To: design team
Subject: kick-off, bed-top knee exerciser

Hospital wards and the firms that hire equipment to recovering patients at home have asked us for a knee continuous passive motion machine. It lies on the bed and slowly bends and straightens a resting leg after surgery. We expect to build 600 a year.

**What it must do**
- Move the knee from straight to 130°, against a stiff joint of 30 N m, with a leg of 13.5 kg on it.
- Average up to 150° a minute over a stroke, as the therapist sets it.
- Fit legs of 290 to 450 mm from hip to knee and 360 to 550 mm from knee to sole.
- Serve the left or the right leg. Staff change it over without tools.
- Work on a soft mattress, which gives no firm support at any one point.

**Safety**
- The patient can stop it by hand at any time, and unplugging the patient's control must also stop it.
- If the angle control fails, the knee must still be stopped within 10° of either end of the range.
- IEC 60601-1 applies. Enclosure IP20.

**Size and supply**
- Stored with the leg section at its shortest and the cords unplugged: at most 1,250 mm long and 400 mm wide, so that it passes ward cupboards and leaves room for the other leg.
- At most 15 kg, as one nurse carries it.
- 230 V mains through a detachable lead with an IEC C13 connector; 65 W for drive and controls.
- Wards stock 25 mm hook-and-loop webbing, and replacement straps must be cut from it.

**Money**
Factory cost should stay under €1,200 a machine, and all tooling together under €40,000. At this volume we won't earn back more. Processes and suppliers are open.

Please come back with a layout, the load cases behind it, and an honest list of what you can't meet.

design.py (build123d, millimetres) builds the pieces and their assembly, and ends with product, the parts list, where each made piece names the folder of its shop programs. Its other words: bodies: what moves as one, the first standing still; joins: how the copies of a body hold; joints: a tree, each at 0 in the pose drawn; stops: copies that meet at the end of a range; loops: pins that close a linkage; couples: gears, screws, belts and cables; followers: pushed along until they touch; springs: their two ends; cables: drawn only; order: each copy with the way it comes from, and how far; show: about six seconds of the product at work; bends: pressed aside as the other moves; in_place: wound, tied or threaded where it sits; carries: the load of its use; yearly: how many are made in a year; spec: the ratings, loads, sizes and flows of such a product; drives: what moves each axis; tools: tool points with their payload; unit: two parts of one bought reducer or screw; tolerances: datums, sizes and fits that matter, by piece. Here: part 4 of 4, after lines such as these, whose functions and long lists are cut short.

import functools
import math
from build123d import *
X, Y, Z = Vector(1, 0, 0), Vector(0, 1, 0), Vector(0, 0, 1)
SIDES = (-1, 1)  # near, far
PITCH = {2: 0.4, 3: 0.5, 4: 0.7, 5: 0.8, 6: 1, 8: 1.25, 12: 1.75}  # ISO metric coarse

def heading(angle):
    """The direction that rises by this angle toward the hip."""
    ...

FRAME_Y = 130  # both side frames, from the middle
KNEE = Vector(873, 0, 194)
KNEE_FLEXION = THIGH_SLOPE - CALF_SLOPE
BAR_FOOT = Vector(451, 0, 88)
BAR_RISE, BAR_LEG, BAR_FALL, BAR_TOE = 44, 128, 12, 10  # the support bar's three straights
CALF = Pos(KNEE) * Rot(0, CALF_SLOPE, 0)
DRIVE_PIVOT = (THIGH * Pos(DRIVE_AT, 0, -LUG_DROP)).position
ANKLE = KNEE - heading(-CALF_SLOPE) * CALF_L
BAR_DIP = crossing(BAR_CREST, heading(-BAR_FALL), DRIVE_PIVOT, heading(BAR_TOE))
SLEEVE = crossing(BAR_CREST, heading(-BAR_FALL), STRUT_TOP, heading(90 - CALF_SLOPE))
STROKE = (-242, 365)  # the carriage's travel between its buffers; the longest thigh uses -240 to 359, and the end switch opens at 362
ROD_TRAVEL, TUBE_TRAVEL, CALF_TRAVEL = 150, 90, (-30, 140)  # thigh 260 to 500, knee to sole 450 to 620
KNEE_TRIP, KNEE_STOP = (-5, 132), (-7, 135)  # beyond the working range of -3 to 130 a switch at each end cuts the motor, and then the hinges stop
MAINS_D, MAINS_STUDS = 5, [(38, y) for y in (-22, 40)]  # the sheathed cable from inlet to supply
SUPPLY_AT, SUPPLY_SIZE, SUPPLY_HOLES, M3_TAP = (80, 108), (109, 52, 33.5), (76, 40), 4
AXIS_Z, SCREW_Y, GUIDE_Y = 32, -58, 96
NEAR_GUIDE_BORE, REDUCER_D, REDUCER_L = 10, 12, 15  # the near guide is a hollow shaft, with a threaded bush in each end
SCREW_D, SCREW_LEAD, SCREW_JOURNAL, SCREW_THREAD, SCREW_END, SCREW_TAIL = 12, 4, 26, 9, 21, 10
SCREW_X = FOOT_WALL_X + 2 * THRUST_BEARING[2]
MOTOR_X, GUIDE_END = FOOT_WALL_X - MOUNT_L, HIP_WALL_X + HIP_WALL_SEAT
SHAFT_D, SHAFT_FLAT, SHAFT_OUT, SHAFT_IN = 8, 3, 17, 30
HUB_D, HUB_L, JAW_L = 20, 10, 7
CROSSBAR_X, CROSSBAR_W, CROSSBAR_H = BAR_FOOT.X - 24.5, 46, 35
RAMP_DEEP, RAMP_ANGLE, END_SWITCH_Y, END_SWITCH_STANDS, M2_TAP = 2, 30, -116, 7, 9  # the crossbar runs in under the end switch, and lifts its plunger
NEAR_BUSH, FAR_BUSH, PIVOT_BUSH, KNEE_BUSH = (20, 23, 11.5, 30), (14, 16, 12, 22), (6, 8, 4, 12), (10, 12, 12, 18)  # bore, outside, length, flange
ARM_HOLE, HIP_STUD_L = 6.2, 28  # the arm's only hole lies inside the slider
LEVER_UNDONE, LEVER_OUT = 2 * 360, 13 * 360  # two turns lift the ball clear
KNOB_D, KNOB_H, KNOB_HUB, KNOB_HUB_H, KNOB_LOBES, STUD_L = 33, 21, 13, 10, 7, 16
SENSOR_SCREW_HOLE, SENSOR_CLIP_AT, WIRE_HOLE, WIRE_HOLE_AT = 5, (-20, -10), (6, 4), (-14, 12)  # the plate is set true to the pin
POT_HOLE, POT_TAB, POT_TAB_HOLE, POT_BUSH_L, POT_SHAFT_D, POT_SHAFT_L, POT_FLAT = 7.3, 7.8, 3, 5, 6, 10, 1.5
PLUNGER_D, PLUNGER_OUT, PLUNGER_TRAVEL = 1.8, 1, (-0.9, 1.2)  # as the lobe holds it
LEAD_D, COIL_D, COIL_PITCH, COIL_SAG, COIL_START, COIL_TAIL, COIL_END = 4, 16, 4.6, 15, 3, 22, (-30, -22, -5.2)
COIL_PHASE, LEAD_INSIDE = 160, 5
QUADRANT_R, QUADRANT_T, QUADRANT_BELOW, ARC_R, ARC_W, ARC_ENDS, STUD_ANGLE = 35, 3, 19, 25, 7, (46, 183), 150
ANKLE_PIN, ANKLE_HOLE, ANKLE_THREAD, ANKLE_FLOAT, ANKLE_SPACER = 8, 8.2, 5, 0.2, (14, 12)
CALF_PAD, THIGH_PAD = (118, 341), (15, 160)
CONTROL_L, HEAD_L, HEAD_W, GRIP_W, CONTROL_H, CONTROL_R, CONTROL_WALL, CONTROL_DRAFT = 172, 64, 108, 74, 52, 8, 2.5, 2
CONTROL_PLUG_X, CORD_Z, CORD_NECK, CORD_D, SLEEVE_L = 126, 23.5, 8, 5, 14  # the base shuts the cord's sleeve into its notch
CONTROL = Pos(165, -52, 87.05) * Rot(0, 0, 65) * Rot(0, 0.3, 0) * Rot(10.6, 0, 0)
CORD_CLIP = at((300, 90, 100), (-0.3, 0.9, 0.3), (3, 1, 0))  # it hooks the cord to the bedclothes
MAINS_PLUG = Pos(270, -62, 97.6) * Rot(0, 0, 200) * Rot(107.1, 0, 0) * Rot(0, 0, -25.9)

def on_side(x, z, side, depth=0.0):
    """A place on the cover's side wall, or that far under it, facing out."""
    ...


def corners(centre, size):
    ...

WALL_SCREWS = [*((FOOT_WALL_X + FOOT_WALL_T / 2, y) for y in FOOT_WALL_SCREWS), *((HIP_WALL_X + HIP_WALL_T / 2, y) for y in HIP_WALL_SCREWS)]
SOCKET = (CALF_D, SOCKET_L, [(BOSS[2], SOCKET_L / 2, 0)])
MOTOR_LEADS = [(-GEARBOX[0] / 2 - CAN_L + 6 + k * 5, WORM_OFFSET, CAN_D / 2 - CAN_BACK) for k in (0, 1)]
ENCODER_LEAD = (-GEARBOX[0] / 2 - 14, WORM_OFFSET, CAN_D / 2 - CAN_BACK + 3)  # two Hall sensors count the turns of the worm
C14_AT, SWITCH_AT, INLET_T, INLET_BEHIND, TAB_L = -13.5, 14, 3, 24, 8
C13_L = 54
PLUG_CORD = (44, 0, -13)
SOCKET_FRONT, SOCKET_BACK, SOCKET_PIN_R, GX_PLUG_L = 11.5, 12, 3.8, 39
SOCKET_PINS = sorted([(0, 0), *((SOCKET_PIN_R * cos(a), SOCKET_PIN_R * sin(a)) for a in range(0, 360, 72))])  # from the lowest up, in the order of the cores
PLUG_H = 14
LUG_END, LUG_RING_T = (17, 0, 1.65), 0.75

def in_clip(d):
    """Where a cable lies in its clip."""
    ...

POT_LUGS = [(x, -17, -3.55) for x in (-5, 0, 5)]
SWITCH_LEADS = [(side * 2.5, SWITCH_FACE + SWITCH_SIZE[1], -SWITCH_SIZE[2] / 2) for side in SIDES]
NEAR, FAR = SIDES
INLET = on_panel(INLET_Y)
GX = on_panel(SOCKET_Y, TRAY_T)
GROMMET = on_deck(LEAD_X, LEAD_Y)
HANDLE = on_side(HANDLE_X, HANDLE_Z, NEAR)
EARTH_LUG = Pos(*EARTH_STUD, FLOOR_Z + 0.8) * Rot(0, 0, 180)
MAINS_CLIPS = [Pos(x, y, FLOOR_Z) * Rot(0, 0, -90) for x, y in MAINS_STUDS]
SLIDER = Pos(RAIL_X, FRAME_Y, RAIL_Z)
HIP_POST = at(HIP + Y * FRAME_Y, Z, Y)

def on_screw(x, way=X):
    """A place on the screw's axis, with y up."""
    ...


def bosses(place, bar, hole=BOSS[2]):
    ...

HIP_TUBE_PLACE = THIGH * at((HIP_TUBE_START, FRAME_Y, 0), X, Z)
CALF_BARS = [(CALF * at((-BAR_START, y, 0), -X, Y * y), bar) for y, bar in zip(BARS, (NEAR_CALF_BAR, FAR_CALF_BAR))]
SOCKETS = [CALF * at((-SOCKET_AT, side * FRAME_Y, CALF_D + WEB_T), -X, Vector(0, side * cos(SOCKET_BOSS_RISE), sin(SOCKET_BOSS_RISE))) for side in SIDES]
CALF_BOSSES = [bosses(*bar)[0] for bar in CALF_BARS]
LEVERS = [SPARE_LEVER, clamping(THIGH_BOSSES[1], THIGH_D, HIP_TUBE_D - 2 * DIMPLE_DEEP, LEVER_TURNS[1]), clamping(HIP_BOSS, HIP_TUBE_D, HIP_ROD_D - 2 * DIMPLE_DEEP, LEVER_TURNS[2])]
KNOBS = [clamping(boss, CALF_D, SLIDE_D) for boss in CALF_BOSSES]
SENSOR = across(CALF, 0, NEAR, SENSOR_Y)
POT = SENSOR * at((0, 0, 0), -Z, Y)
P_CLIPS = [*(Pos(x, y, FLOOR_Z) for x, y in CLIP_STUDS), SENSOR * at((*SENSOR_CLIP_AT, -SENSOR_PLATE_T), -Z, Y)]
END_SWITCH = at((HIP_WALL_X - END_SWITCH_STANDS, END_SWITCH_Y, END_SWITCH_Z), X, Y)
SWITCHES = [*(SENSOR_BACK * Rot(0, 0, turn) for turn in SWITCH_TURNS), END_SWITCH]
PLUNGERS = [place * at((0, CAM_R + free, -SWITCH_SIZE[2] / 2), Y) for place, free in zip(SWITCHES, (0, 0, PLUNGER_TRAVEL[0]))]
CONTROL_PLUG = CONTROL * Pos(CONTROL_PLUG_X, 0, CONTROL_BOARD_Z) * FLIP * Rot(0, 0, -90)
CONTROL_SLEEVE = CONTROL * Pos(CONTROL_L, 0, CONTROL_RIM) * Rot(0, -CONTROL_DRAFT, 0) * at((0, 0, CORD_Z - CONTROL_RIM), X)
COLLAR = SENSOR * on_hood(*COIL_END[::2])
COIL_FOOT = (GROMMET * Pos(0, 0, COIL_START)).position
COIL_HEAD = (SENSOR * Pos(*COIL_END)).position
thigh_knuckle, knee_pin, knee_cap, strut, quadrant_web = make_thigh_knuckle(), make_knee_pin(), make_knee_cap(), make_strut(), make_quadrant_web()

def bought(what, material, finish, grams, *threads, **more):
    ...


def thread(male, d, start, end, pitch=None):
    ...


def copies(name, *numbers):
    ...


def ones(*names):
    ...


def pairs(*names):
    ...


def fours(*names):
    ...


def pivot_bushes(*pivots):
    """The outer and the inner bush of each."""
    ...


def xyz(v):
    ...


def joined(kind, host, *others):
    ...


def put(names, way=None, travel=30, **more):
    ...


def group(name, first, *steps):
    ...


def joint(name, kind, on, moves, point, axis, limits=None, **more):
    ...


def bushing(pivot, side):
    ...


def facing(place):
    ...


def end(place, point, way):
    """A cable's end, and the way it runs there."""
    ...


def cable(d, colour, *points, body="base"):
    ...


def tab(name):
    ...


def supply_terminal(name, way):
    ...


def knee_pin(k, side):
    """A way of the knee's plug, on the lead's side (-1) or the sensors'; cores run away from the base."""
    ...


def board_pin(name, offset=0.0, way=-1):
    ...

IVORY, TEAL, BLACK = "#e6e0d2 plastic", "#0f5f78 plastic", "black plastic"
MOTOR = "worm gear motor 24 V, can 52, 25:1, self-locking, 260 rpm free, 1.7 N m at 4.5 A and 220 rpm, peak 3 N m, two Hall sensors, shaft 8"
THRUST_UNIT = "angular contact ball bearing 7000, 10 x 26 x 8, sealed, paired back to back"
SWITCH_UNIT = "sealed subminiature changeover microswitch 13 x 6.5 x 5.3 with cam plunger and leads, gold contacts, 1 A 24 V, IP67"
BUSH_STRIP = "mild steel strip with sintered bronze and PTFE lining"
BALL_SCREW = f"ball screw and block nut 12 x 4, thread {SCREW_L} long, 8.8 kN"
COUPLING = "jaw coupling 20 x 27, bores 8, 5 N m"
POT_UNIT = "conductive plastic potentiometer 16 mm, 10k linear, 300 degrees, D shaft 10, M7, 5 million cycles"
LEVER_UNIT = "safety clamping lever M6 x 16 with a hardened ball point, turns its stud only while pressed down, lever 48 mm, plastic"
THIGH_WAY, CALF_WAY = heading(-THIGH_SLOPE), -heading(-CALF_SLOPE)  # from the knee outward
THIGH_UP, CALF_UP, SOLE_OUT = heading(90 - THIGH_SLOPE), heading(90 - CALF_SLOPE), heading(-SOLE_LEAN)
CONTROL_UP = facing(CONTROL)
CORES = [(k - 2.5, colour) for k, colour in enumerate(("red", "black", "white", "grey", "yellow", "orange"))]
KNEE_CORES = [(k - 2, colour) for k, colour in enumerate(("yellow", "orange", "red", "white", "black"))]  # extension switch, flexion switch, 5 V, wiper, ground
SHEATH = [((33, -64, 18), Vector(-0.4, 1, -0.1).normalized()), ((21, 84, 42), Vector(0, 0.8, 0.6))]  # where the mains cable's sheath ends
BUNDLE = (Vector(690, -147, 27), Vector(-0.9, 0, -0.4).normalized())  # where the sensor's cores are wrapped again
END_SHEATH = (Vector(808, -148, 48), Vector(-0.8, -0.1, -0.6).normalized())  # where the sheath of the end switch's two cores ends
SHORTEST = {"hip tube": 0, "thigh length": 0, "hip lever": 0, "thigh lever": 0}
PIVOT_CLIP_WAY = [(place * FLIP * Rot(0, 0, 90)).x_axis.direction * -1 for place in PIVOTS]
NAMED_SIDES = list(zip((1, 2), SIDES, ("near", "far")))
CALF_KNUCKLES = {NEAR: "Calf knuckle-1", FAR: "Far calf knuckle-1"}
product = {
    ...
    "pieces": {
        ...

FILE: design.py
        "Power supply": bought(
            "encapsulated medical power supply 24 V 65 W, IEC 60601-1, 2 x MOPP, class II, touch current under 0.1 mA, covered terminals, 109 x 52 x 33.5", "PBT", BLACK, 240,
            *(thread(False, 3, (x, y, 0), (x, y, M3_TAP)) for x, y in corners((0, 0), SUPPLY_HOLES)),
        ),
        "Power plug": bought("JST VH header and plug, 2 ways, 10 A", "PA6", "white plastic", 1.5),
        "Sensor plug": bought("JST XH header and plug, 5 ways, 3 A", "PA6", "white plastic", 1.1),
        "Encoder plug": bought("JST XH header and plug, 4 ways, 3 A", "PA6", "white plastic", 0.9),
        "End switch spacer": bought("round spacer M2 x 7, bore 2.2, outside 4, brass", "brass", "nickel", 0.5),
        "Display spacer": bought("round spacer M2.5 x 3, bore 2.7, outside 5, nylon", "PA6", "white plastic", 0.05),
        "Thread reducer": bought("threaded reducing bush M12 outside, M6 inside, 15 long, steel", "steel", "zinc steel", 9, thread(True, REDUCER_D, 0, REDUCER_L), thread(False, 6, 0, REDUCER_L)),
        "Knee plug": bought("keyed wire-to-wire plug and socket, 5 ways, 1.5 mm pitch, 1 A", "PA6", "white plastic", 0.4),
        "Limit switch": bought(SWITCH_UNIT, "PBT", BLACK, 0.7),
        "Limit switch plunger": bought(SWITCH_UNIT, "acetal", "red plastic", 0.015),
        "Knee stop pin": bought("hardened dowel pin 5 m6 x 12, steel, ISO 8734", "bearing steel", "bright steel", 1.8),
        "Ankle pin": bought("low-head shoulder screw 8 x 3.2, M5 x 5, stainless", "stainless steel", "stainless steel", 4.8, thread(True, ANKLE_THREAD, 0, -ANKLE_THREAD)),
        "Thrust bearing outer ring": bought(THRUST_UNIT, "bearing steel", "bright steel", 13),
        "Thrust bearing inner ring": bought(THRUST_UNIT, "bearing steel", "bright steel", 6),
        "Signal plug": bought("JST XH header and plug, 6 ways, 3 A", "PA6", "white plastic", 1.3),
        "Circlip": bought("shaft circlip DIN 471 8 x 0.8, groove 7.6 x 0.9", "spring steel", "blackened steel", 0.24, flexible=True),
        "Shim": bought("support washer DIN 988 10 x 14 x 2", "steel", "bright steel", 1.2),
        "Ball screw": bought(BALL_SCREW, "bearing steel", "bright steel", 560, thread(True, 10, -SCREW_JOURNAL, SCREW_THREAD - SCREW_JOURNAL, 1)),
        "Ball nut": bought(BALL_SCREW, "bearing steel", "grey steel", 100),
        "Motor hub": bought(COUPLING, "aluminium", "aluminium", 9, thread(False, 4, (0, SHAFT_D / 2, -HUB_L / 2), (0, HUB_D / 2, -HUB_L / 2))),
        "Screw hub": bought(COUPLING, "aluminium", "aluminium", 9, thread(False, 4, (0, SHAFT_D / 2, -HUB_L / 2), (0, HUB_D / 2, -HUB_L / 2))),
        "Spider": bought(COUPLING, "TPU", "red rubber", 1.5),
        "Gear motor": bought(MOTOR, "zinc", "zinc steel", 950),
        "Motor shaft": bought(MOTOR, "steel", "bright steel", 18),
        "Ankle spacer": bought("aluminium round spacer M6 x 12, plain, outside 14", "aluminium", "aluminium", 3.9),
        **{
            name: bought("flanged composite bush {} x {} x {}, flange {}".format(*sizes), BUSH_STRIP, "tin-plated steel", grams)
            for name, sizes, grams in (("Near guide bush", NEAR_BUSH, 12), ("Far guide bush", FAR_BUSH, 5.6), ("Pivot bush", PIVOT_BUSH, 1.1), ("Knee bush", KNEE_BUSH, 4.2))
        },
        "Lever stud": bought(LEVER_UNIT, "steel", "blackened steel", 12, thread(True, 6, 0, 3 - STUD_L)),
        "Lever handle": bought(LEVER_UNIT, "PA6-GF30", BLACK, 10),
        "Clamp knob": bought("lobed knob 33 with stud M6 x 16", "PA6-GF30", BLACK, 16, thread(True, 6, 0, -STUD_L)),
        "Hip knob": bought(f"lobed knob 33 with stud M6 x {HIP_STUD_L}", "PA6-GF30", BLACK, 19, thread(True, 6, 0, -HIP_STUD_L)),
        "Ankle knob": bought("lobed knob 33 with through bush M6", "PA6-GF30", BLACK, 15, thread(False, 6, 0, KNOB_H - 1)),
        "Tube plug": bought("ribbed rubber plug for tube 16 x 1.5", "rubber", "black rubber", 1.2),
        "Arm plug": bought("ribbed rubber plug for tube 20 x 18 x 2.5", "rubber", "black rubber", 2.2),
        "Potentiometer": bought(POT_UNIT, "steel", "zinc steel", 6.5, thread(True, 7, 1, POT_BUSH_L, 0.75)),
        "Potentiometer shaft": bought(POT_UNIT, "stainless steel", "stainless steel", 2.2),
        "Potentiometer nut": bought(POT_UNIT, "brass", "nickel", 0.8, thread(False, 7, 0, 2, 0.75)),
        "Coiled lead": bought("coiled PUR cable 5 x 0.08 mm2, 160 closed, 800 drawn out", "TPU", "black rubber", 28, flexible=True),
        "Display": bought("character LCD module 1602, 16 x 2, 80 x 36, 5 V, on a pin header", "glass", "#8fa08c plastic", 34),
    },
    "bodies": {
        "base": ["Tray-1"],
        "screw": [*ones("Ball screw", "Shim", "Lock nut", "Circlip", "Motor hub", "Spider", "Screw hub", "Motor shaft", "Tail bearing inner ring"), *pairs("Hub screw", "Thrust bearing inner ring")],
        "carriage": [*ones("Crossbar", "Guide sleeve", "Far guide bush", "Ball nut"), *pairs("Blade", "Near guide bush"), *pivot_bushes(1, 2), *fours("Blade dowel", "Blade screw")],
        **{f"{name} bar": [f"Support bar-{n}", *copies("Fork", 2 * n - 1, 2 * n), *copies("Fork pin", 2 * n - 1, 2 * n), *copies("Pivot pin", n, n + 2), *copies("E-clip", n, n + 2)] for n, _, name in NAMED_SIDES},
        **{f"{name} sleeve": [f"Sleeve ball-{n}"] for n, _, name in NAMED_SIDES},
        "hip arm": [*ones("Slider", "Hip arm", "Arm plug", "Hip post", "Hip knob"), "Rubber foot-5", "Foot screw-5", "Pivot pin-5", "E-clip-5"],
        "hip rod": [*ones("Hip rod", "Hip lug"), *pivot_bushes(5)],
        "hip tube": ["Hip tube-1", "Clamp boss-3"],
        "hip lever": ["Lever stud-3", "Lever handle-3"],
        "thigh lever": ["Lever stud-2", "Lever handle-2"],
        "thigh": [
            *pairs("Thigh bar", "Drive lug", "Thigh knuckle", "Clamp boss", "Knee pin", "Knee cross pin", "Knee stop pin", "Knee cap"), *pivot_bushes(3, 4),
            *ones("Lever stud", "Lever handle", "Thigh brace", "Potentiometer shaft", "Sensor cam", "Thigh support", "Long thigh strap", "Short thigh strap"),
        ],
        "calf": [
            *pairs("Limit switch", "Knee bush", "Socket web", "Socket", "Strut", "Sleeve ring", "Sensor post", "Clamp knob", "Calf strap"), *fours("Sleeve cup", "Switch screw", "Switch nut"), *copies("Clamp boss", 4, 5, 6, 7),
            *ones("Calf knuckle", "Far calf knuckle", "Near calf bar", "Far calf bar", "Calf support", "Knee plug"), "Clinch stud-6", "P-clip-5", "P-clip nut-5",
            *ones("Sensor plate", "Sensor nut", "Sensor grommet", "Sensor plate screw", "Potentiometer", "Potentiometer nut", "Sensor cover", "Lead collar", "Short sensor cover screw", "Long sensor cover screw"),
        ],
        **{f"{name} plunger": [f"Limit switch plunger-{n}"] for n, name in enumerate(("extension", "flexion", "end"), 1)},
        "foot slides": pairs("Foot slide", "Tube plug", "Quadrant", "Quadrant web", "Ankle pin"),
        "foot": [*ones("Foot bracket", "Sole plate", "Foot shell"), *pairs("Ankle stud", "Ankle spacer", "Ankle knob", "Shell nut", "Shell screw")],
    },
    "joins": [
        *joined("press", "Tray-1", *fours("Foot nut", "Clinch stud", "Standoff"), *copies("Clinch stud", 5, 7, 8), *copies("Cover nut", *range(1, 7))),
        *joined("snap", "Tray-1", "Inlet-1"),
        *joined("press", "Inlet-1", "Mains connector-1"),  # it is plugged in by hand, and held by its sprung contacts
        *joined("glue", "Cover-1", *fours("Slot lip")),
        *joined("snap", "Cover-1", "Grommet-1"),
        *[[f"Screw cap-{n}", f"Cover screw-{n}", "press"] for n in range(1, 7)],
        *joined("rests", "Cover-1", "Control base-1", "Mains plug-1"),
        *joined("solder", "Main board-1", *pairs("Power plug"), *ones("Sensor plug", "Encoder plug", "Signal plug")),
        *joined("solder", "Control board-1", "Signal plug-2", "Display-1"),
        *joined("glue", "Control top-1", "Display window-1", "Fascia-1"),
        *joined("press", "Foot wall-1", *pairs("Mount dowel")),
        *joined("glue", "Motor mount-1", "Buffer-1"),
        *joined("glue", "Hip wall-1", "Buffer-2"),
        *joined("press", "Crossbar-1", "Guide sleeve-1", "Far guide bush-1", *fours("Blade dowel")),
        *joined("press", "Guide sleeve-1", *pairs("Near guide bush")),
        *[[pin, fork, "press"] for pin, fork in zip(fours("Fork pin"), fours("Fork"))],
        *joined("press", "Ball screw-1", "Tail bearing inner ring-1"),
        # Each frame is TIG welded whole in its jig, then polished and plated; only then are its bushes and plugs pressed in.
        *joined("weld", "Hip post-1", "Hip arm-1"),
        *joined("press", "Hip arm-1", "Arm plug-1"),
        *joined("weld", "Hip rod-1", "Hip lug-1"),  # the rod is pressed through the head, and welded only round its free end
        *joined("press", "Hip lug-1", *pivot_bushes(5)),
        *joined("weld", "Hip tube-1", "Clamp boss-3"),
        *joined("weld", "Near calf bar-1", *pairs("Sensor post")),
        *joined("press", "Sensor plate-1", "Sensor nut-1", "Clinch stud-6"),
        *joined("snap", "Sensor plate-1", "Sensor grommet-1"),
        *joined("snap", "Sensor cover-1", "Lead collar-1"),
        *joined("glue", "Sensor plate-1", "Knee plug-1"),
        *joined("press", "Foot bracket-1", *pairs("Ankle stud", "Shell nut")),
        *joined("glue", "Calf support-1", *pairs("Calf strap")),  # the supports cling to their straps by stuck-on hook tape, and peel off for cleaning
        *joined("glue", "Thigh support-1", *ones("Long thigh strap", "Short thigh strap")),
        *[join for n, side, name in NAMED_SIDES for join in (
            *joined("press", f"Blade-{n}", *pivot_bushes(n)),
            *joined("press", f"Rail block-{n}", *copies("Block dowel", 2 * n - 1, 2 * n)),
            *joined("press", f"Support bar-{n}", *copies("Fork", 2 * n - 1, 2 * n)),
            *joined("weld", f"Thigh bar-{n}", f"Thigh knuckle-{n}", f"Drive lug-{n}", f"Clamp boss-{n}", "Thigh brace-1"),
            *joined("tie", f"Thigh bar-{n}", *ones("Long thigh strap", "Short thigh strap")),  # each strap is looped round its bars and closed by hook and loop
            *joined("press", f"Drive lug-{n}", *pivot_bushes(n + 2)),
            *joined("press", f"Thigh knuckle-{n}", f"Knee pin-{n}", f"Knee cross pin-{n}", f"Knee stop pin-{n}"),
            *joined("press", f"Knee pin-{n}", f"Knee cap-{n}"),
            *joined("weld", f"{name.title()} calf bar-1", CALF_KNUCKLES[side], f"Strut-{n}", f"Socket web-{n}", f"Clamp boss-{n + 3}"),
            *joined("tie", f"{name.title()} calf bar-1", *pairs("Calf strap")),
            *joined("weld", f"Socket-{n}", f"Socket web-{n}", f"Clamp boss-{n + 5}"),
            *joined("weld", f"Strut-{n}", f"Sleeve ring-{n}"),
            *joined("press", f"Sleeve ring-{n}", *copies("Sleeve cup", 2 * n - 1, 2 * n)),
            *joined("press", CALF_KNUCKLES[side], f"Knee bush-{n}"),
            *joined("weld", f"Quadrant web-{n}", f"Foot slide-{n}", f"Quadrant-{n}"),
            *joined("press", f"Foot slide-{n}", f"Tube plug-{n}"),
        )],
    ],
    # Both dowels of a blade bear its moment, so neither may sit in a slot. The blades are screwed to their crossbar with a bar through both pivots, and the dowel holes
    # are drilled and step-reamed through blade and crossbar at once; the three are marked as a set, parted and deburred.
    "tolerances": {"together": [["Crossbar", "Blade"]]},
    "joints": [
        # The whole stroke is for the longest thigh. At any setting the controller turns back on the knee's angle, between -3 and 130 degrees;
        # past that a knee switch, or for thighs over 425 the end switch, drops the motor's relay and bars that direction, whatever the processor does.
        # While the start key is held the machine backs off the switch. Without power the worm holds the frame, and the leg is lifted out of its open supports; the thigh levers stay shut under load.
        joint("carriage", "slide", "base", "carriage", (CROSSBAR_X, 0, AXIS_Z), X, STROKE, after={"hip tube": ROD_TRAVEL, "thigh length": TUBE_TRAVEL}),
        joint("screw", "hinge", "base", "screw", (SCREW_X, SCREW_Y, AXIS_Z), X),
        *[joint(f"{name} bar", "hinge", "carriage", f"{name} bar", BAR_FOOT + Y * (side * FRAME_Y), -Y, (-3, 45)) for _, side, name in NAMED_SIDES],
        *[joint(f"{name} sleeve", "slide", f"{name} bar", f"{name} sleeve", SLEEVE + Y * (side * FRAME_Y), heading(-BAR_FALL), (-12, 202)) for _, side, name in NAMED_SIDES],
        joint("hip shift", "slide", "base", "hip arm", SLIDER.position, Y, (-2 * FRAME_Y, 0), holds_by=["Hip arm-1", "Rail-1"]),
        joint("hip", "hinge", "hip arm", "hip rod", HIP_POST.position, Y, (-15, 115)),
        joint("hip tube", "slide", "hip rod", "hip tube", HIP_TUBE_PLACE.position, -THIGH_WAY, (0, ROD_TRAVEL), comes_out=True, holds_by=["Lever stud-3", "Hip rod-1"], after={"hip lever": LEVER_UNDONE, "thigh length": 0, "carriage": 0}),
        joint("thigh length", "slide", "hip tube", "thigh", HIP_TUBE_PLACE.position, -THIGH_WAY, (0, TUBE_TRAVEL), comes_out=True, holds_by=["Lever stud-2", "Hip tube-1"], after={"thigh lever": LEVER_UNDONE, "hip tube": 0, "carriage": 0}),
        joint("hip lever", "screw", "hip tube", "hip lever", LEVERS[2].position, THIGH_UP, (0, LEVER_OUT), pitch=PITCH[6], comes_out=True, after={"thigh lever": 180}),
        joint("thigh lever", "screw", "thigh", "thigh lever", LEVERS[1].position, THIGH_UP, (0, LEVER_OUT), pitch=PITCH[6], comes_out=True),
        joint("knee", "hinge", "thigh", "calf", KNEE, -Y, [angle - KNEE_FLEXION for angle in KNEE_STOP]),
        joint("extension switch", "slide", "calf", "extension plunger", PLUNGERS[0].position, CALF_UP, PLUNGER_TRAVEL),
        joint("flexion switch", "slide", "calf", "flexion plunger", PLUNGERS[1].position, -CALF_UP, PLUNGER_TRAVEL),
        joint("end switch", "slide", "base", "end plunger", PLUNGERS[2].position, Z, (0, PLUNGER_TRAVEL[1] - PLUNGER_TRAVEL[0])),
        joint("calf length", "slide", "calf", "foot slides", ANKLE, CALF_WAY, CALF_TRAVEL, comes_out=True, holds_by=["Clamp knob-1", "Foot slide-1"]),
        joint("ankle", "hinge", "foot slides", "foot", ANKLE, Y, (STUD_ANGLE - ARC_ENDS[1], STUD_ANGLE - ARC_ENDS[0]), holds_by=["Ankle spacer-1", "Quadrant-1"]),
    ],
    "stops": [
        {"joint": "carriage", "at": STROKE[0], "between": ["Near guide bush-1", "Buffer-1"]},
        {"joint": "carriage", "at": STROKE[1], "between": ["Near guide bush-2", "Buffer-2"]},
        {"joint": "hip shift", "at": -2 * FRAME_Y, "between": ["Slider-1", "Rail block-1"]},
        {"joint": "hip shift", "at": 0, "between": ["Slider-1", "Rail block-2"]},
        {"joint": "hip tube", "at": 0, "between": ["Hip tube-1", "Hip lug-1"]},
        {"joint": "thigh length", "at": 0, "between": ["Thigh knuckle-2", "Hip tube-1"]},
        *[{"joint": "knee", "at": angle - KNEE_FLEXION, "between": ["Knee stop pin-1", "Calf knuckle-1"]} for angle in KNEE_STOP],
        {"joint": "calf length", "at": CALF_TRAVEL[0], "between": ["Quadrant web-1", "Near calf bar-1"]},
        *[{"joint": "ankle", "at": STUD_ANGLE - angle, "between": ["Ankle stud-1", "Quadrant-1"]} for angle in ARC_ENDS],
    ],
    "loops": [
        *[{"between": [f"{name} bar", "thigh"], "at": xyz(DRIVE_PIVOT + Y * (side * FRAME_Y)), "axis": xyz(Y)} for _, side, name in NAMED_SIDES],
        *[{"between": [f"{name} sleeve", "calf"], "type": "ball", "at": xyz(SLEEVE + Y * (side * FRAME_Y)), "axis": xyz(Y)} for _, side, name in NAMED_SIDES],
    ],
    "couples": [{"follows": "screw", "drive": "carriage", "ratio": -360 / SCREW_LEAD, "between": ["Ball screw-1", "Ball nut-1"], "unit": True}],
    "followers": [
        {"joint": f"{name} switch", "between": [f"Limit switch plunger-{n}", cam], "toward": -1}
        for n, name, cam in ((1, "extension", "Sensor cam-1"), (2, "flexion", "Sensor cam-1"), (3, "end", "Crossbar-1"))
    ],
    # The worm passes 45 %, and so locks itself. Through the screw, at 90 %, the motor's 1.7 N m are 2400 N; the bridge chops at 5.1 A, 1.9 N m, 2700 N. It runs 17 mm/s light;
    # at its rating the supply's 65 W give 7 mm/s, and the straight leg asks under 2.
    "drives": [{"joint": "carriage", "by": ["Gear motor-1", "Motor shaft-1"], "rated": 2400, "peak": 2700, "speed": 17}],
    "tools": [{"on": "Calf support-1", "at": xyz((CALF * Pos(-sum(CALF_PAD) / 2, 0, 0)).position), "payload_kg": 13.5}],
    "bends": [*([f"Slot lip-{n}", f"Blade-{(n + 1) // 2}"] for n in (1, 2, 3, 4)), ["Calf strap-1", "Thigh brace-1"], ["Long thigh strap-1", "Calf support-1"]],  # near full flexion the straps' loose ends are pushed aside
    "springs": [{"copy": "Coiled lead-1", "from": ["base", xyz(COIL_FOOT)], "to": ["calf", xyz(COIL_HEAD)]}],
    # Mains, 100 to 240 V, 0.8 A: plug, cord, inlet with a fuse in each lead, two-pole switch, a sheathed cable in two clips, medical power supply; the tray is earthed by its own stud.
    # 24 V, 2.7 A, from the power supply: main board, stop relay, H-bridge, two leads to the gear motor. The motor takes 4.3 A only near the straight leg, where it creeps, at under 30 W.
    # A shunt gives the motor's current, and its Hall sensors, by four cores, the carriage's travel. Travel per degree of the knee is the lever at any thigh setting, so the processor turns
    # current into knee torque, less the idle current and the leg's weight that it learns on the first stroke, and reverses on that. It also turns back 2 mm short of the end switch.
    # 5 V, 0.1 A, from the main board's regulator: both processors, the display, the Hall sensors, and by the coiled lead the knee's potentiometer and its two switches.
    # Each switch returns 5 V by a core of its own; the flexion core passes the carriage's end switch too. A broken core reads as a trip.
    # The hand control's lead carries 5 V, the serial link and the stop and start lines. The stop key, or pulling the plug, drops the relay, and so does the hand control's
    # processor if the torque, angle and place that it is sent pass their limits, disagree or cease; only the start key picks it up again.
    # As the relay drops, the main processor shorts the motor through the bridge, which brakes it.
    "cables": [
        cable(
            6.8, "black", end(INLET, (0, C14_AT, C13_L), Z), (-74, -120, 46), (-88, -116, 78), (-56, -102, 130), (-15, -80, 150), (23, -45, 146), (62, -2, 132), (115, 20, 156), (180, 25, 170), (236, 10, 158),
            (292, -5, 143), (346, -40, 115), (372, -82, 98), (346, -106, 82), (291, -114, 78), (232, -115, 78), (198, -106, 84), end(MAINS_PLUG, PLUG_CORD, -X),
        ),
        cable(
            CORD_D, "black", end(GX, (0, 0, GX_PLUG_L + 1), Z), (-58, -50, 54), (-58, -46, 88), (-86, -24, 96), (-88, 10, 96), (-42, 22, 104), (26, 34, 114), (66, 80, 124), (141, 102, 140), (212, 104, 156), (289, 100, 144), (330, 92, 114),
            (346, 52, 86), (404, 26, 73), (481, -22, 74), (536, -24, 76), (556, 12, 80), (521, 66, 96), (460, 68, 100), (406, 14, 82), (345, 2, 70), (305, 40, 82), end(CORD_CLIP, (0, 0, 0), Z), (275, 116, 108), end(CONTROL_SLEEVE, (0, 0, SLEEVE_L), -Z),
        ),
        *[cable(1.2, colour, end(CONTROL_SLEEVE, (0, 0, -CONTROL_WALL - 1.5), -Z), end(CONTROL, (CONTROL_PLUG_X + 10, 2.5 * k, 14), -X), end(CONTROL_PLUG, (2.5 * k, 0, PLUG_H), -Z)) for k, colour in CORES],
        cable(2, "brown", tab("L"), (44, -88, 23), (38, -75, 19), SHEATH[0]),
        cable(2, "blue", tab("N"), (45, -89, 31), (38, -76, 23), SHEATH[0]),
        cable(MAINS_D, "black", SHEATH[0], *(end(clip, in_clip(MAINS_D), -X) for clip in MAINS_CLIPS), (23, 66, 24), SHEATH[1]),
        cable(2, "brown", SHEATH[1], (25, 96, 47), supply_terminal("L", -1)),
        cable(2, "blue", SHEATH[1], (24, 102, 50), supply_terminal("N", -1)),
        cable(2, "green", tab("earth"), (52, -122, 26), (70, -135, 17), end(EARTH_LUG, LUG_END, -X)),
        cable(1.8, "red", supply_terminal("+V", 1), (125, 94, 52), (112, 73, 53), board_pin("supply", -0.5)),
        cable(1.8, "black", supply_terminal("-V", 1), (129, 100, 56), (117, 73, 54), board_pin("supply", 0.5)),
        cable(1.8, "red", end(on_screw(MOTOR_X) * Pos(0, 0, 4), MOTOR_LEADS[0], Z), (104, -132, 60), (106, -60, 62), (100, -12, 64), (79, -9, 56), board_pin("motor", -0.5)),
        cable(1.8, "black", end(on_screw(MOTOR_X) * Pos(0, 0, 4), MOTOR_LEADS[1], Z), (100, -130, 59), (102, -60, 60), (98, -15, 60), (82, -11, 52), board_pin("motor", 0.5)),
        cable(3, "grey", end(on_screw(MOTOR_X), ENCODER_LEAD, Z), (106, -92, 69), (111, -40, 73), (119, 10, 68), (124, 36, 55), board_pin("encoder")),
        *[cable(1.2, colour, end(GX, (*pin, -SOCKET_BACK), -Z), (33, -40, 37 + 1.5 * k), (44, -20, 44 + 1.5 * k), (76, 2, 50 + 1.5 * k), (91 + 2 * k, -4, 50), board_pin("control", k)) for (k, colour), pin in zip(CORES, SOCKET_PINS)],
        *[cable(0.9, colour, end(GROMMET, (0.6 * k, 0, -LEAD_INSIDE), -Z), (705 + k, -146, 42), BUNDLE) for k, colour in KNEE_CORES],
        *[cable(0.9, "orange", end(END_SWITCH, lead, Y), (818, END_SWITCH_Y - 3 + k, 62), (827 - k, -130, 57), (822 - k, -143, 53), END_SHEATH) for k, lead in zip(SIDES, SWITCH_LEADS)],
        cable(LEAD_D, "black", END_SHEATH, (775, -151, 21), end(P_CLIPS[3], in_clip(LEAD_D), -X), (708, -150, 24), BUNDLE),
        cable(
            LEAD_D, "black", BUNDLE, *(end(clip, in_clip(LEAD_D), -X) for clip in P_CLIPS[2::-1]),
            (160, -151, 18), (130, -146, 34), (122, -124, 58), (122, -44, 68), (117, -15, 58), board_pin("sensor"),
        ),
        cable(LEAD_D, "black", end(SENSOR, COIL_END, Y), end(COLLAR, (0, 0, -1), -Z), end(P_CLIPS[-1], in_clip(LEAD_D), X), body="calf"),
        *[cable(0.9, colour, end(P_CLIPS[-1], in_clip(LEAD_D), X), knee_pin(k, -1), body="calf") for k, colour in KNEE_CORES],
        *[
            cable(0.9, colour, knee_pin(k, 1), end(SENSOR, (-17, 18, -7 - k / 2), X), end(SENSOR, (-8, 23, -5.5 - k / 2), X), end(SWITCHES[0], lead, -Y), body="calf")
            for (k, colour), lead in zip(KNEE_CORES[::2], SWITCH_LEADS)
        ],
        *[
            cable(0.9, colour, knee_pin(k, 1), end(SENSOR, (-16, 6, -7 + k), -Y), end(SENSOR, (-13, -11, -7 + k), -Y), end(SENSOR, (-7, -22.5, -6 + k), X), end(SWITCHES[1], lead, -Y), body="calf")
            for (k, colour), lead in zip(KNEE_CORES[1:], SWITCH_LEADS)
        ],
        *[
            cable(0.9, colour, knee_pin(k, 1), end(SENSOR, (WIRE_HOLE_AT[0] + k - 1, WIRE_HOLE_AT[1], -1), Z), end(SENSOR, (-21 - k, 8, 4), -Y), end(POT, lug, Y), body="calf")
            for (k, colour), lug in zip(KNEE_CORES[2:], POT_LUGS[::-1])
        ],
    ],
    # Ankle pins, lock nut, grub screws, thread reducers and all screws of drive and carriage go in with thread locker.
    "order": [
        put("Tray-1"),
        put(fours("Foot nut"), Z),
        put([*fours("Clinch stud", "Standoff"), *copies("Clinch stud", 5, 7, 8)], -Z),
        put(copies("Cover nut", 1, 2, 3), facing(on_side(0, 0, NEAR)) * -1),
        put(copies("Cover nut", 4, 5, 6), facing(on_side(0, 0, FAR)) * -1),
        put(fours("Rubber foot"), -Z),
        put(fours("Foot screw"), -Z),
        put([*ones("Handle strap"), *pairs("Handle cap")], facing(HANDLE)),
        put(pairs("Handle screw"), -facing(HANDLE)),
        put(ones("Inlet", "Mains switch"), facing(INLET), 45),
        put("Control socket-1", -facing(GX)),
        put("Control socket nut-1", facing(GX)),
        put(["Earth washer-1", *fours("P-clip"), *pairs("Mains clip")], Z),
        put("Earth terminal-1", Z),
        put(["Earth nut-1", *copies("P-clip nut", 1, 2, 3, 4, 6, 7)], Z),
        put("Power supply-1", Z, 50),
        put(fours("Supply screw"), -Z),
        group("main board", "Main board-1", put([*pairs("Power plug"), *ones("Sensor plug", "Encoder plug", "Signal plug")], Z)),
        put("@main board", Z, 50),
        put(fours("Board screw"), Z),
        *[group(f"{name} blade", f"Blade-{n}", *bushing(n, side)) for n, side, name in NAMED_SIDES],
        group("foot wall", "Foot wall-1", *(put([f"Thrust bearing outer ring-{n}", f"Thrust bearing inner ring-{n}"], -X) for n in (2, 1)), put(pairs("Mount dowel"), -X)),
        group("motor mount", "Motor mount-1", put("Buffer-1", X, 50)),
        group("motor", ones("Gear motor", "Motor shaft"), put("Motor hub-1", X), put("Hub screw-1", Z), put("Spider-1", X)),
        group("hip arm", "Hip post-1", put("Hip arm-1", -X), put("Arm plug-1", -X), put("Rubber foot-5", -Z), put("Foot screw-5", -Z)),
        *[group(f"{name} block", f"Rail block-{n}", put(copies("Block dowel", 2 * n - 1, 2 * n), Y * -side)) for n, side, name in NAMED_SIDES],
        group("rail", "Rail-1", put("Slider-1", Y, 50), *(step for n, side, name in NAMED_SIDES for step in (put(f"@{name} block", Y * side), put(f"Rail screw-{n}", Y * side)))),
        group(
            "hip wall", "Hip wall-1",
            put("@rail", X),
            put(fours("Block screw"), -X),
            put(["Buffer-2", *pairs("End switch spacer")], -X),
            put(["Limit switch-3", "Limit switch plunger-3"], -X),
            put(pairs("End switch screw"), -X),
        ),
        group("near guide", "Near guide-1", put("Thread reducer-1", -X), put("Thread reducer-2", X)),
        group(
            "drive", "Crossbar-1",
            put("Guide sleeve-1", -X, 60),
            put("Near guide bush-1", -X),
            put(["Near guide bush-2", "Far guide bush-1"], X),
            *(step for n, side, name in NAMED_SIDES for step in (put(copies("Blade dowel", 2 * n - 1, 2 * n), Y * side), put(f"@{name} blade", Y * side), put(copies("Blade screw", 2 * n - 1, 2 * n), Y * side))),
            put("Ball nut-1", Z, 40),  # it comes on a transfer tube, which the screw pushes out as it is wound in
            put("Ball screw-1", -X, 440),
            put(["@near guide", "Far guide-1"], X, 380),
            put("@foot wall", -X, 80),
            put("Guide screw-2", -X),
            put("Shim-1", -X),
            put("Lock nut-1", -X),
            put("@hip wall", X),
            put(copies("Guide screw", 3, 4), X),
            put(ones("Tail bearing outer ring", "Tail bearing inner ring"), X, 14),
            put("Circlip-1", X, 10),
            put("Screw hub-1", -X),
            put("Hub screw-2", Z),
            put("@motor mount", -X, 60),
            put(["Guide screw-1", *fours("Mount screw")], -X),
            put("@motor", -X),
            put(fours("Motor screw"), -X, 60),
        ),
        put("@drive", Z, 80),
        put(copies("Wall screw", *range(1, len(WALL_SCREWS) + 1)), -Z),
        group("cover", "Cover-1", put(copies("Slot lip", 1, 4), Z), put(copies("Slot lip", 2, 3), Z)),
        put("@cover", Z, 110),
        put(copies("Cover screw", 1, 2, 3), facing(on_side(0, 0, NEAR))),
        put(copies("Cover screw", 4, 5, 6), facing(on_side(0, 0, FAR))),
        put(copies("Screw cap", 1, 2, 3), facing(on_side(0, 0, NEAR))),
        put(copies("Screw cap", 4, 5, 6), facing(on_side(0, 0, FAR))),
        put("Grommet-1", facing(GROMMET)),
        put("@hip arm", X, 70),
        put("Hip knob-1", Z, 40),
        *[step for (n, side, name), (place, bar) in zip(NAMED_SIDES, CALF_BARS) for step in (
            group(f"{name} socket", f"Socket-{n}", put(f"Clamp boss-{n + 5}", facing(bosses(SOCKETS[n - 1], SOCKET)[0])), put(f"Socket web-{n}", -CALF_UP)),
            group(
                f"{name} calf", f"{name.title()} calf bar-1",
                put(CALF_KNUCKLES[side], -CALF_WAY),
                put(f"Clamp boss-{n + 3}", facing(CALF_BOSSES[n - 1])),
                *([put(pairs("Sensor post"), -Y)] if side == NEAR else []),
                put(f"@{name} socket", CALF_UP),
                put(f"Strut-{n}", -CALF_UP),
                put(f"Sleeve ring-{n}", -CALF_UP),
                put(f"Knee bush-{n}", Y * -side),
            ),
            group(
                f"{name} side", f"Support bar-{n}",
                put(f"@{name} calf", turn={"at": xyz(SLEEVE), "axis": xyz(-Y), "angle": BAR_FALL}, path=[xyz(BAR_DIP - SLEEVE), xyz(heading(BAR_TOE) * 150)]),
                *(put(copy, along=f"Support bar-{n}") for copy in (f"Sleeve cup-{2 * n - 1}", f"Sleeve ball-{n}", f"Sleeve cup-{2 * n}")),
                put(f"Fork-{2 * n - 1}", -heading(BAR_RISE)),
                put(f"Fork-{2 * n}", heading(BAR_TOE)),
                put(f"Fork pin-{2 * n - 1}", heading(BAR_RISE - 90)),
                put(f"Fork pin-{2 * n}", heading(BAR_TOE - 90)),
            ),
            group(f"{name} thigh", f"Thigh bar-{n}", put(f"Thigh knuckle-{n}", -THIGH_WAY), put(f"Clamp boss-{n}", THIGH_UP), put(f"Drive lug-{n}", -THIGH_UP)),
            group(f"{name} slide", f"Foot slide-{n}", put(f"Quadrant web-{n}", Y * -side), put(f"Quadrant-{n}", Y * -side), put(f"Tube plug-{n}", CALF_WAY)),
        )],
        group("hip rod", "Hip rod-1", put("Hip lug-1", THIGH_WAY), *bushing(5, FAR)),
        group("thigh frame", "Thigh brace-1", put(["@near thigh", "@far thigh"], THIGH_UP)),  # it is reamed through both lugs, and plated, before anything is fitted
        group("hip tube", "Hip tube-1", put("Clamp boss-3", THIGH_UP), put("@hip rod", THIGH_WAY, 220), put(["Lever stud-3", "Lever handle-3"], THIGH_UP)),
        group(
            "leg", "@thigh frame",
            *(step for n, side, _ in NAMED_SIDES for step in bushing(n + 2, side)),
            put("@hip tube", THIGH_WAY, 170),
            put(pairs("Lever stud", "Lever handle"), THIGH_UP),
            put(["@near side", "@far side"], -X, 40),
            *(step for n, side, _ in NAMED_SIDES for step in (
                put(f"Knee pin-{n}", Y * side), put(f"Knee cross pin-{n}", THIGH_UP), put(f"Knee stop pin-{n}", Y * -side), put(f"Knee cap-{n}", Y * -side),
                put(f"Pivot pin-{n + 2}", Y * side), put(f"E-clip-{n + 2}", PIVOT_CLIP_WAY[n + 1]),
            )),
        ),
        put("@leg", Z, 60),
        *(step for n, side in ((1, NEAR), (2, FAR), (5, FAR)) for step in (put(f"Pivot pin-{n}", Y * side), put(f"E-clip-{n}", PIVOT_CLIP_WAY[n - 1]))),

        group(
            "sensor", "Sensor plate-1",
            put("Sensor nut-1", Y),
            put(["Clinch stud-6", "Sensor grommet-1"], -Y),
            put(ones("Potentiometer", "Potentiometer shaft"), -Y),
            put(["Potentiometer nut-1", "P-clip-5"], Y),
            put(["P-clip nut-5", "Knee plug-1"], Y),
            put(pairs("Limit switch", "Limit switch plunger"), Y),
            put(fours("Switch screw"), -Y),
            put(fours("Switch nut"), Y),
            put("Sensor cam-1", Y),
        ),
        put("@sensor", -Y),
        put("Sensor plate screw-1", -Y),
        {"put": ["Coiled lead-1"], "in_place": "threaded"},  # its inner run was clipped into the tray and its cores slipped through the slit; now it is plugged in at the knee
        put("Sensor cover-1", -Y),
        put("Lead collar-1", facing(COLLAR), 5),  # it waits on the lead's straight end
        put(ones("Short sensor cover screw", "Long sensor cover screw"), -Y),
        group(
            "foot", "Foot bracket-1",
            put(pairs("Shell nut"), -SOLE_OUT),
            *(put(f"Ankle stud-{n}", Y * -side, 40) for n, side, _ in NAMED_SIDES),
            *(put(name, Y * side, 40) for n, side, which in NAMED_SIDES for name in (f"@{which} slide", f"Ankle spacer-{n}", f"Ankle knob-{n}")),
            *(put(f"Ankle pin-{n}", Y * -side) for n, side, _ in NAMED_SIDES),
            put("Sole plate-1", SOLE_OUT),
            put("Foot shell-1", SOLE_OUT, 50),
            put(pairs("Shell screw"), SOLE_OUT),
        ),
        put("@foot", CALF_WAY, 230),
        *(put(f"Clamp knob-{n}", facing(KNOBS[n - 1])) for n in (1, 2)),
        put([*pairs("Calf strap"), *ones("Long thigh strap", "Short thigh strap")], in_place="tied"),
        put("Calf support-1", CALF_UP, 60),
        put("Thigh support-1", THIGH_UP, 60),
        group(
            "control board", "Control board-1",
            put("Signal plug-2", -CONTROL_UP),
            put(fours("Display spacer"), CONTROL_UP),
            put("Display-1", CONTROL_UP),
            put(fours("Display screw"), CONTROL_UP),
            put(fours("Display nut"), -CONTROL_UP),
        ),
        group(
            "hand control", "Control top-1",
            put("Display window-1", CONTROL_UP),
            put("Fascia-1", CONTROL_UP),
            put("Keypad-1", -CONTROL_UP, 40),
            put("@control board", -CONTROL_UP, 40),
            put("Cord sleeve-1", -CONTROL_UP),
            put("Control base-1", -CONTROL_UP),
            put(fours("Control screw"), -CONTROL_UP, 50),
        ),
        put(["@hand control", "Cord clip-1", "Mains plug-1"], Z),
        put(ones("Control plug", "Mains connector"), facing(INLET)),
    ],
    "show": [
        {"move": {"carriage": 220, **SHORTEST}, "seconds": 2.8},
        {"move": {"carriage": 220, **SHORTEST}, "seconds": 0.4},
        {"move": {"carriage": 0, **SHORTEST}, "seconds": 2.8},
    ],
    "carries": [{"on": ["Calf support-1"], "newtons": 90}, {"on": ["Thigh support-1"], "newtons": 110}],
    "spec": {
        "grams": 15000, "volts": 230, "watts": 65, "ip": 20,
        # A stiff knee. With the leg's weight it asks most at -3 degrees and the shortest thigh: 1720 N of the carriage, 2260 N of the screw with the guide's friction; the leg alone asks 760 N.
        "loads": [{"joint": "knee", "newton_metres": 30}],
        "work": [{"drive": "carriage", "by": "motor", "out": "knee", "travel": 130, "newtons": 30000, "rated": 2400}],
    },
}
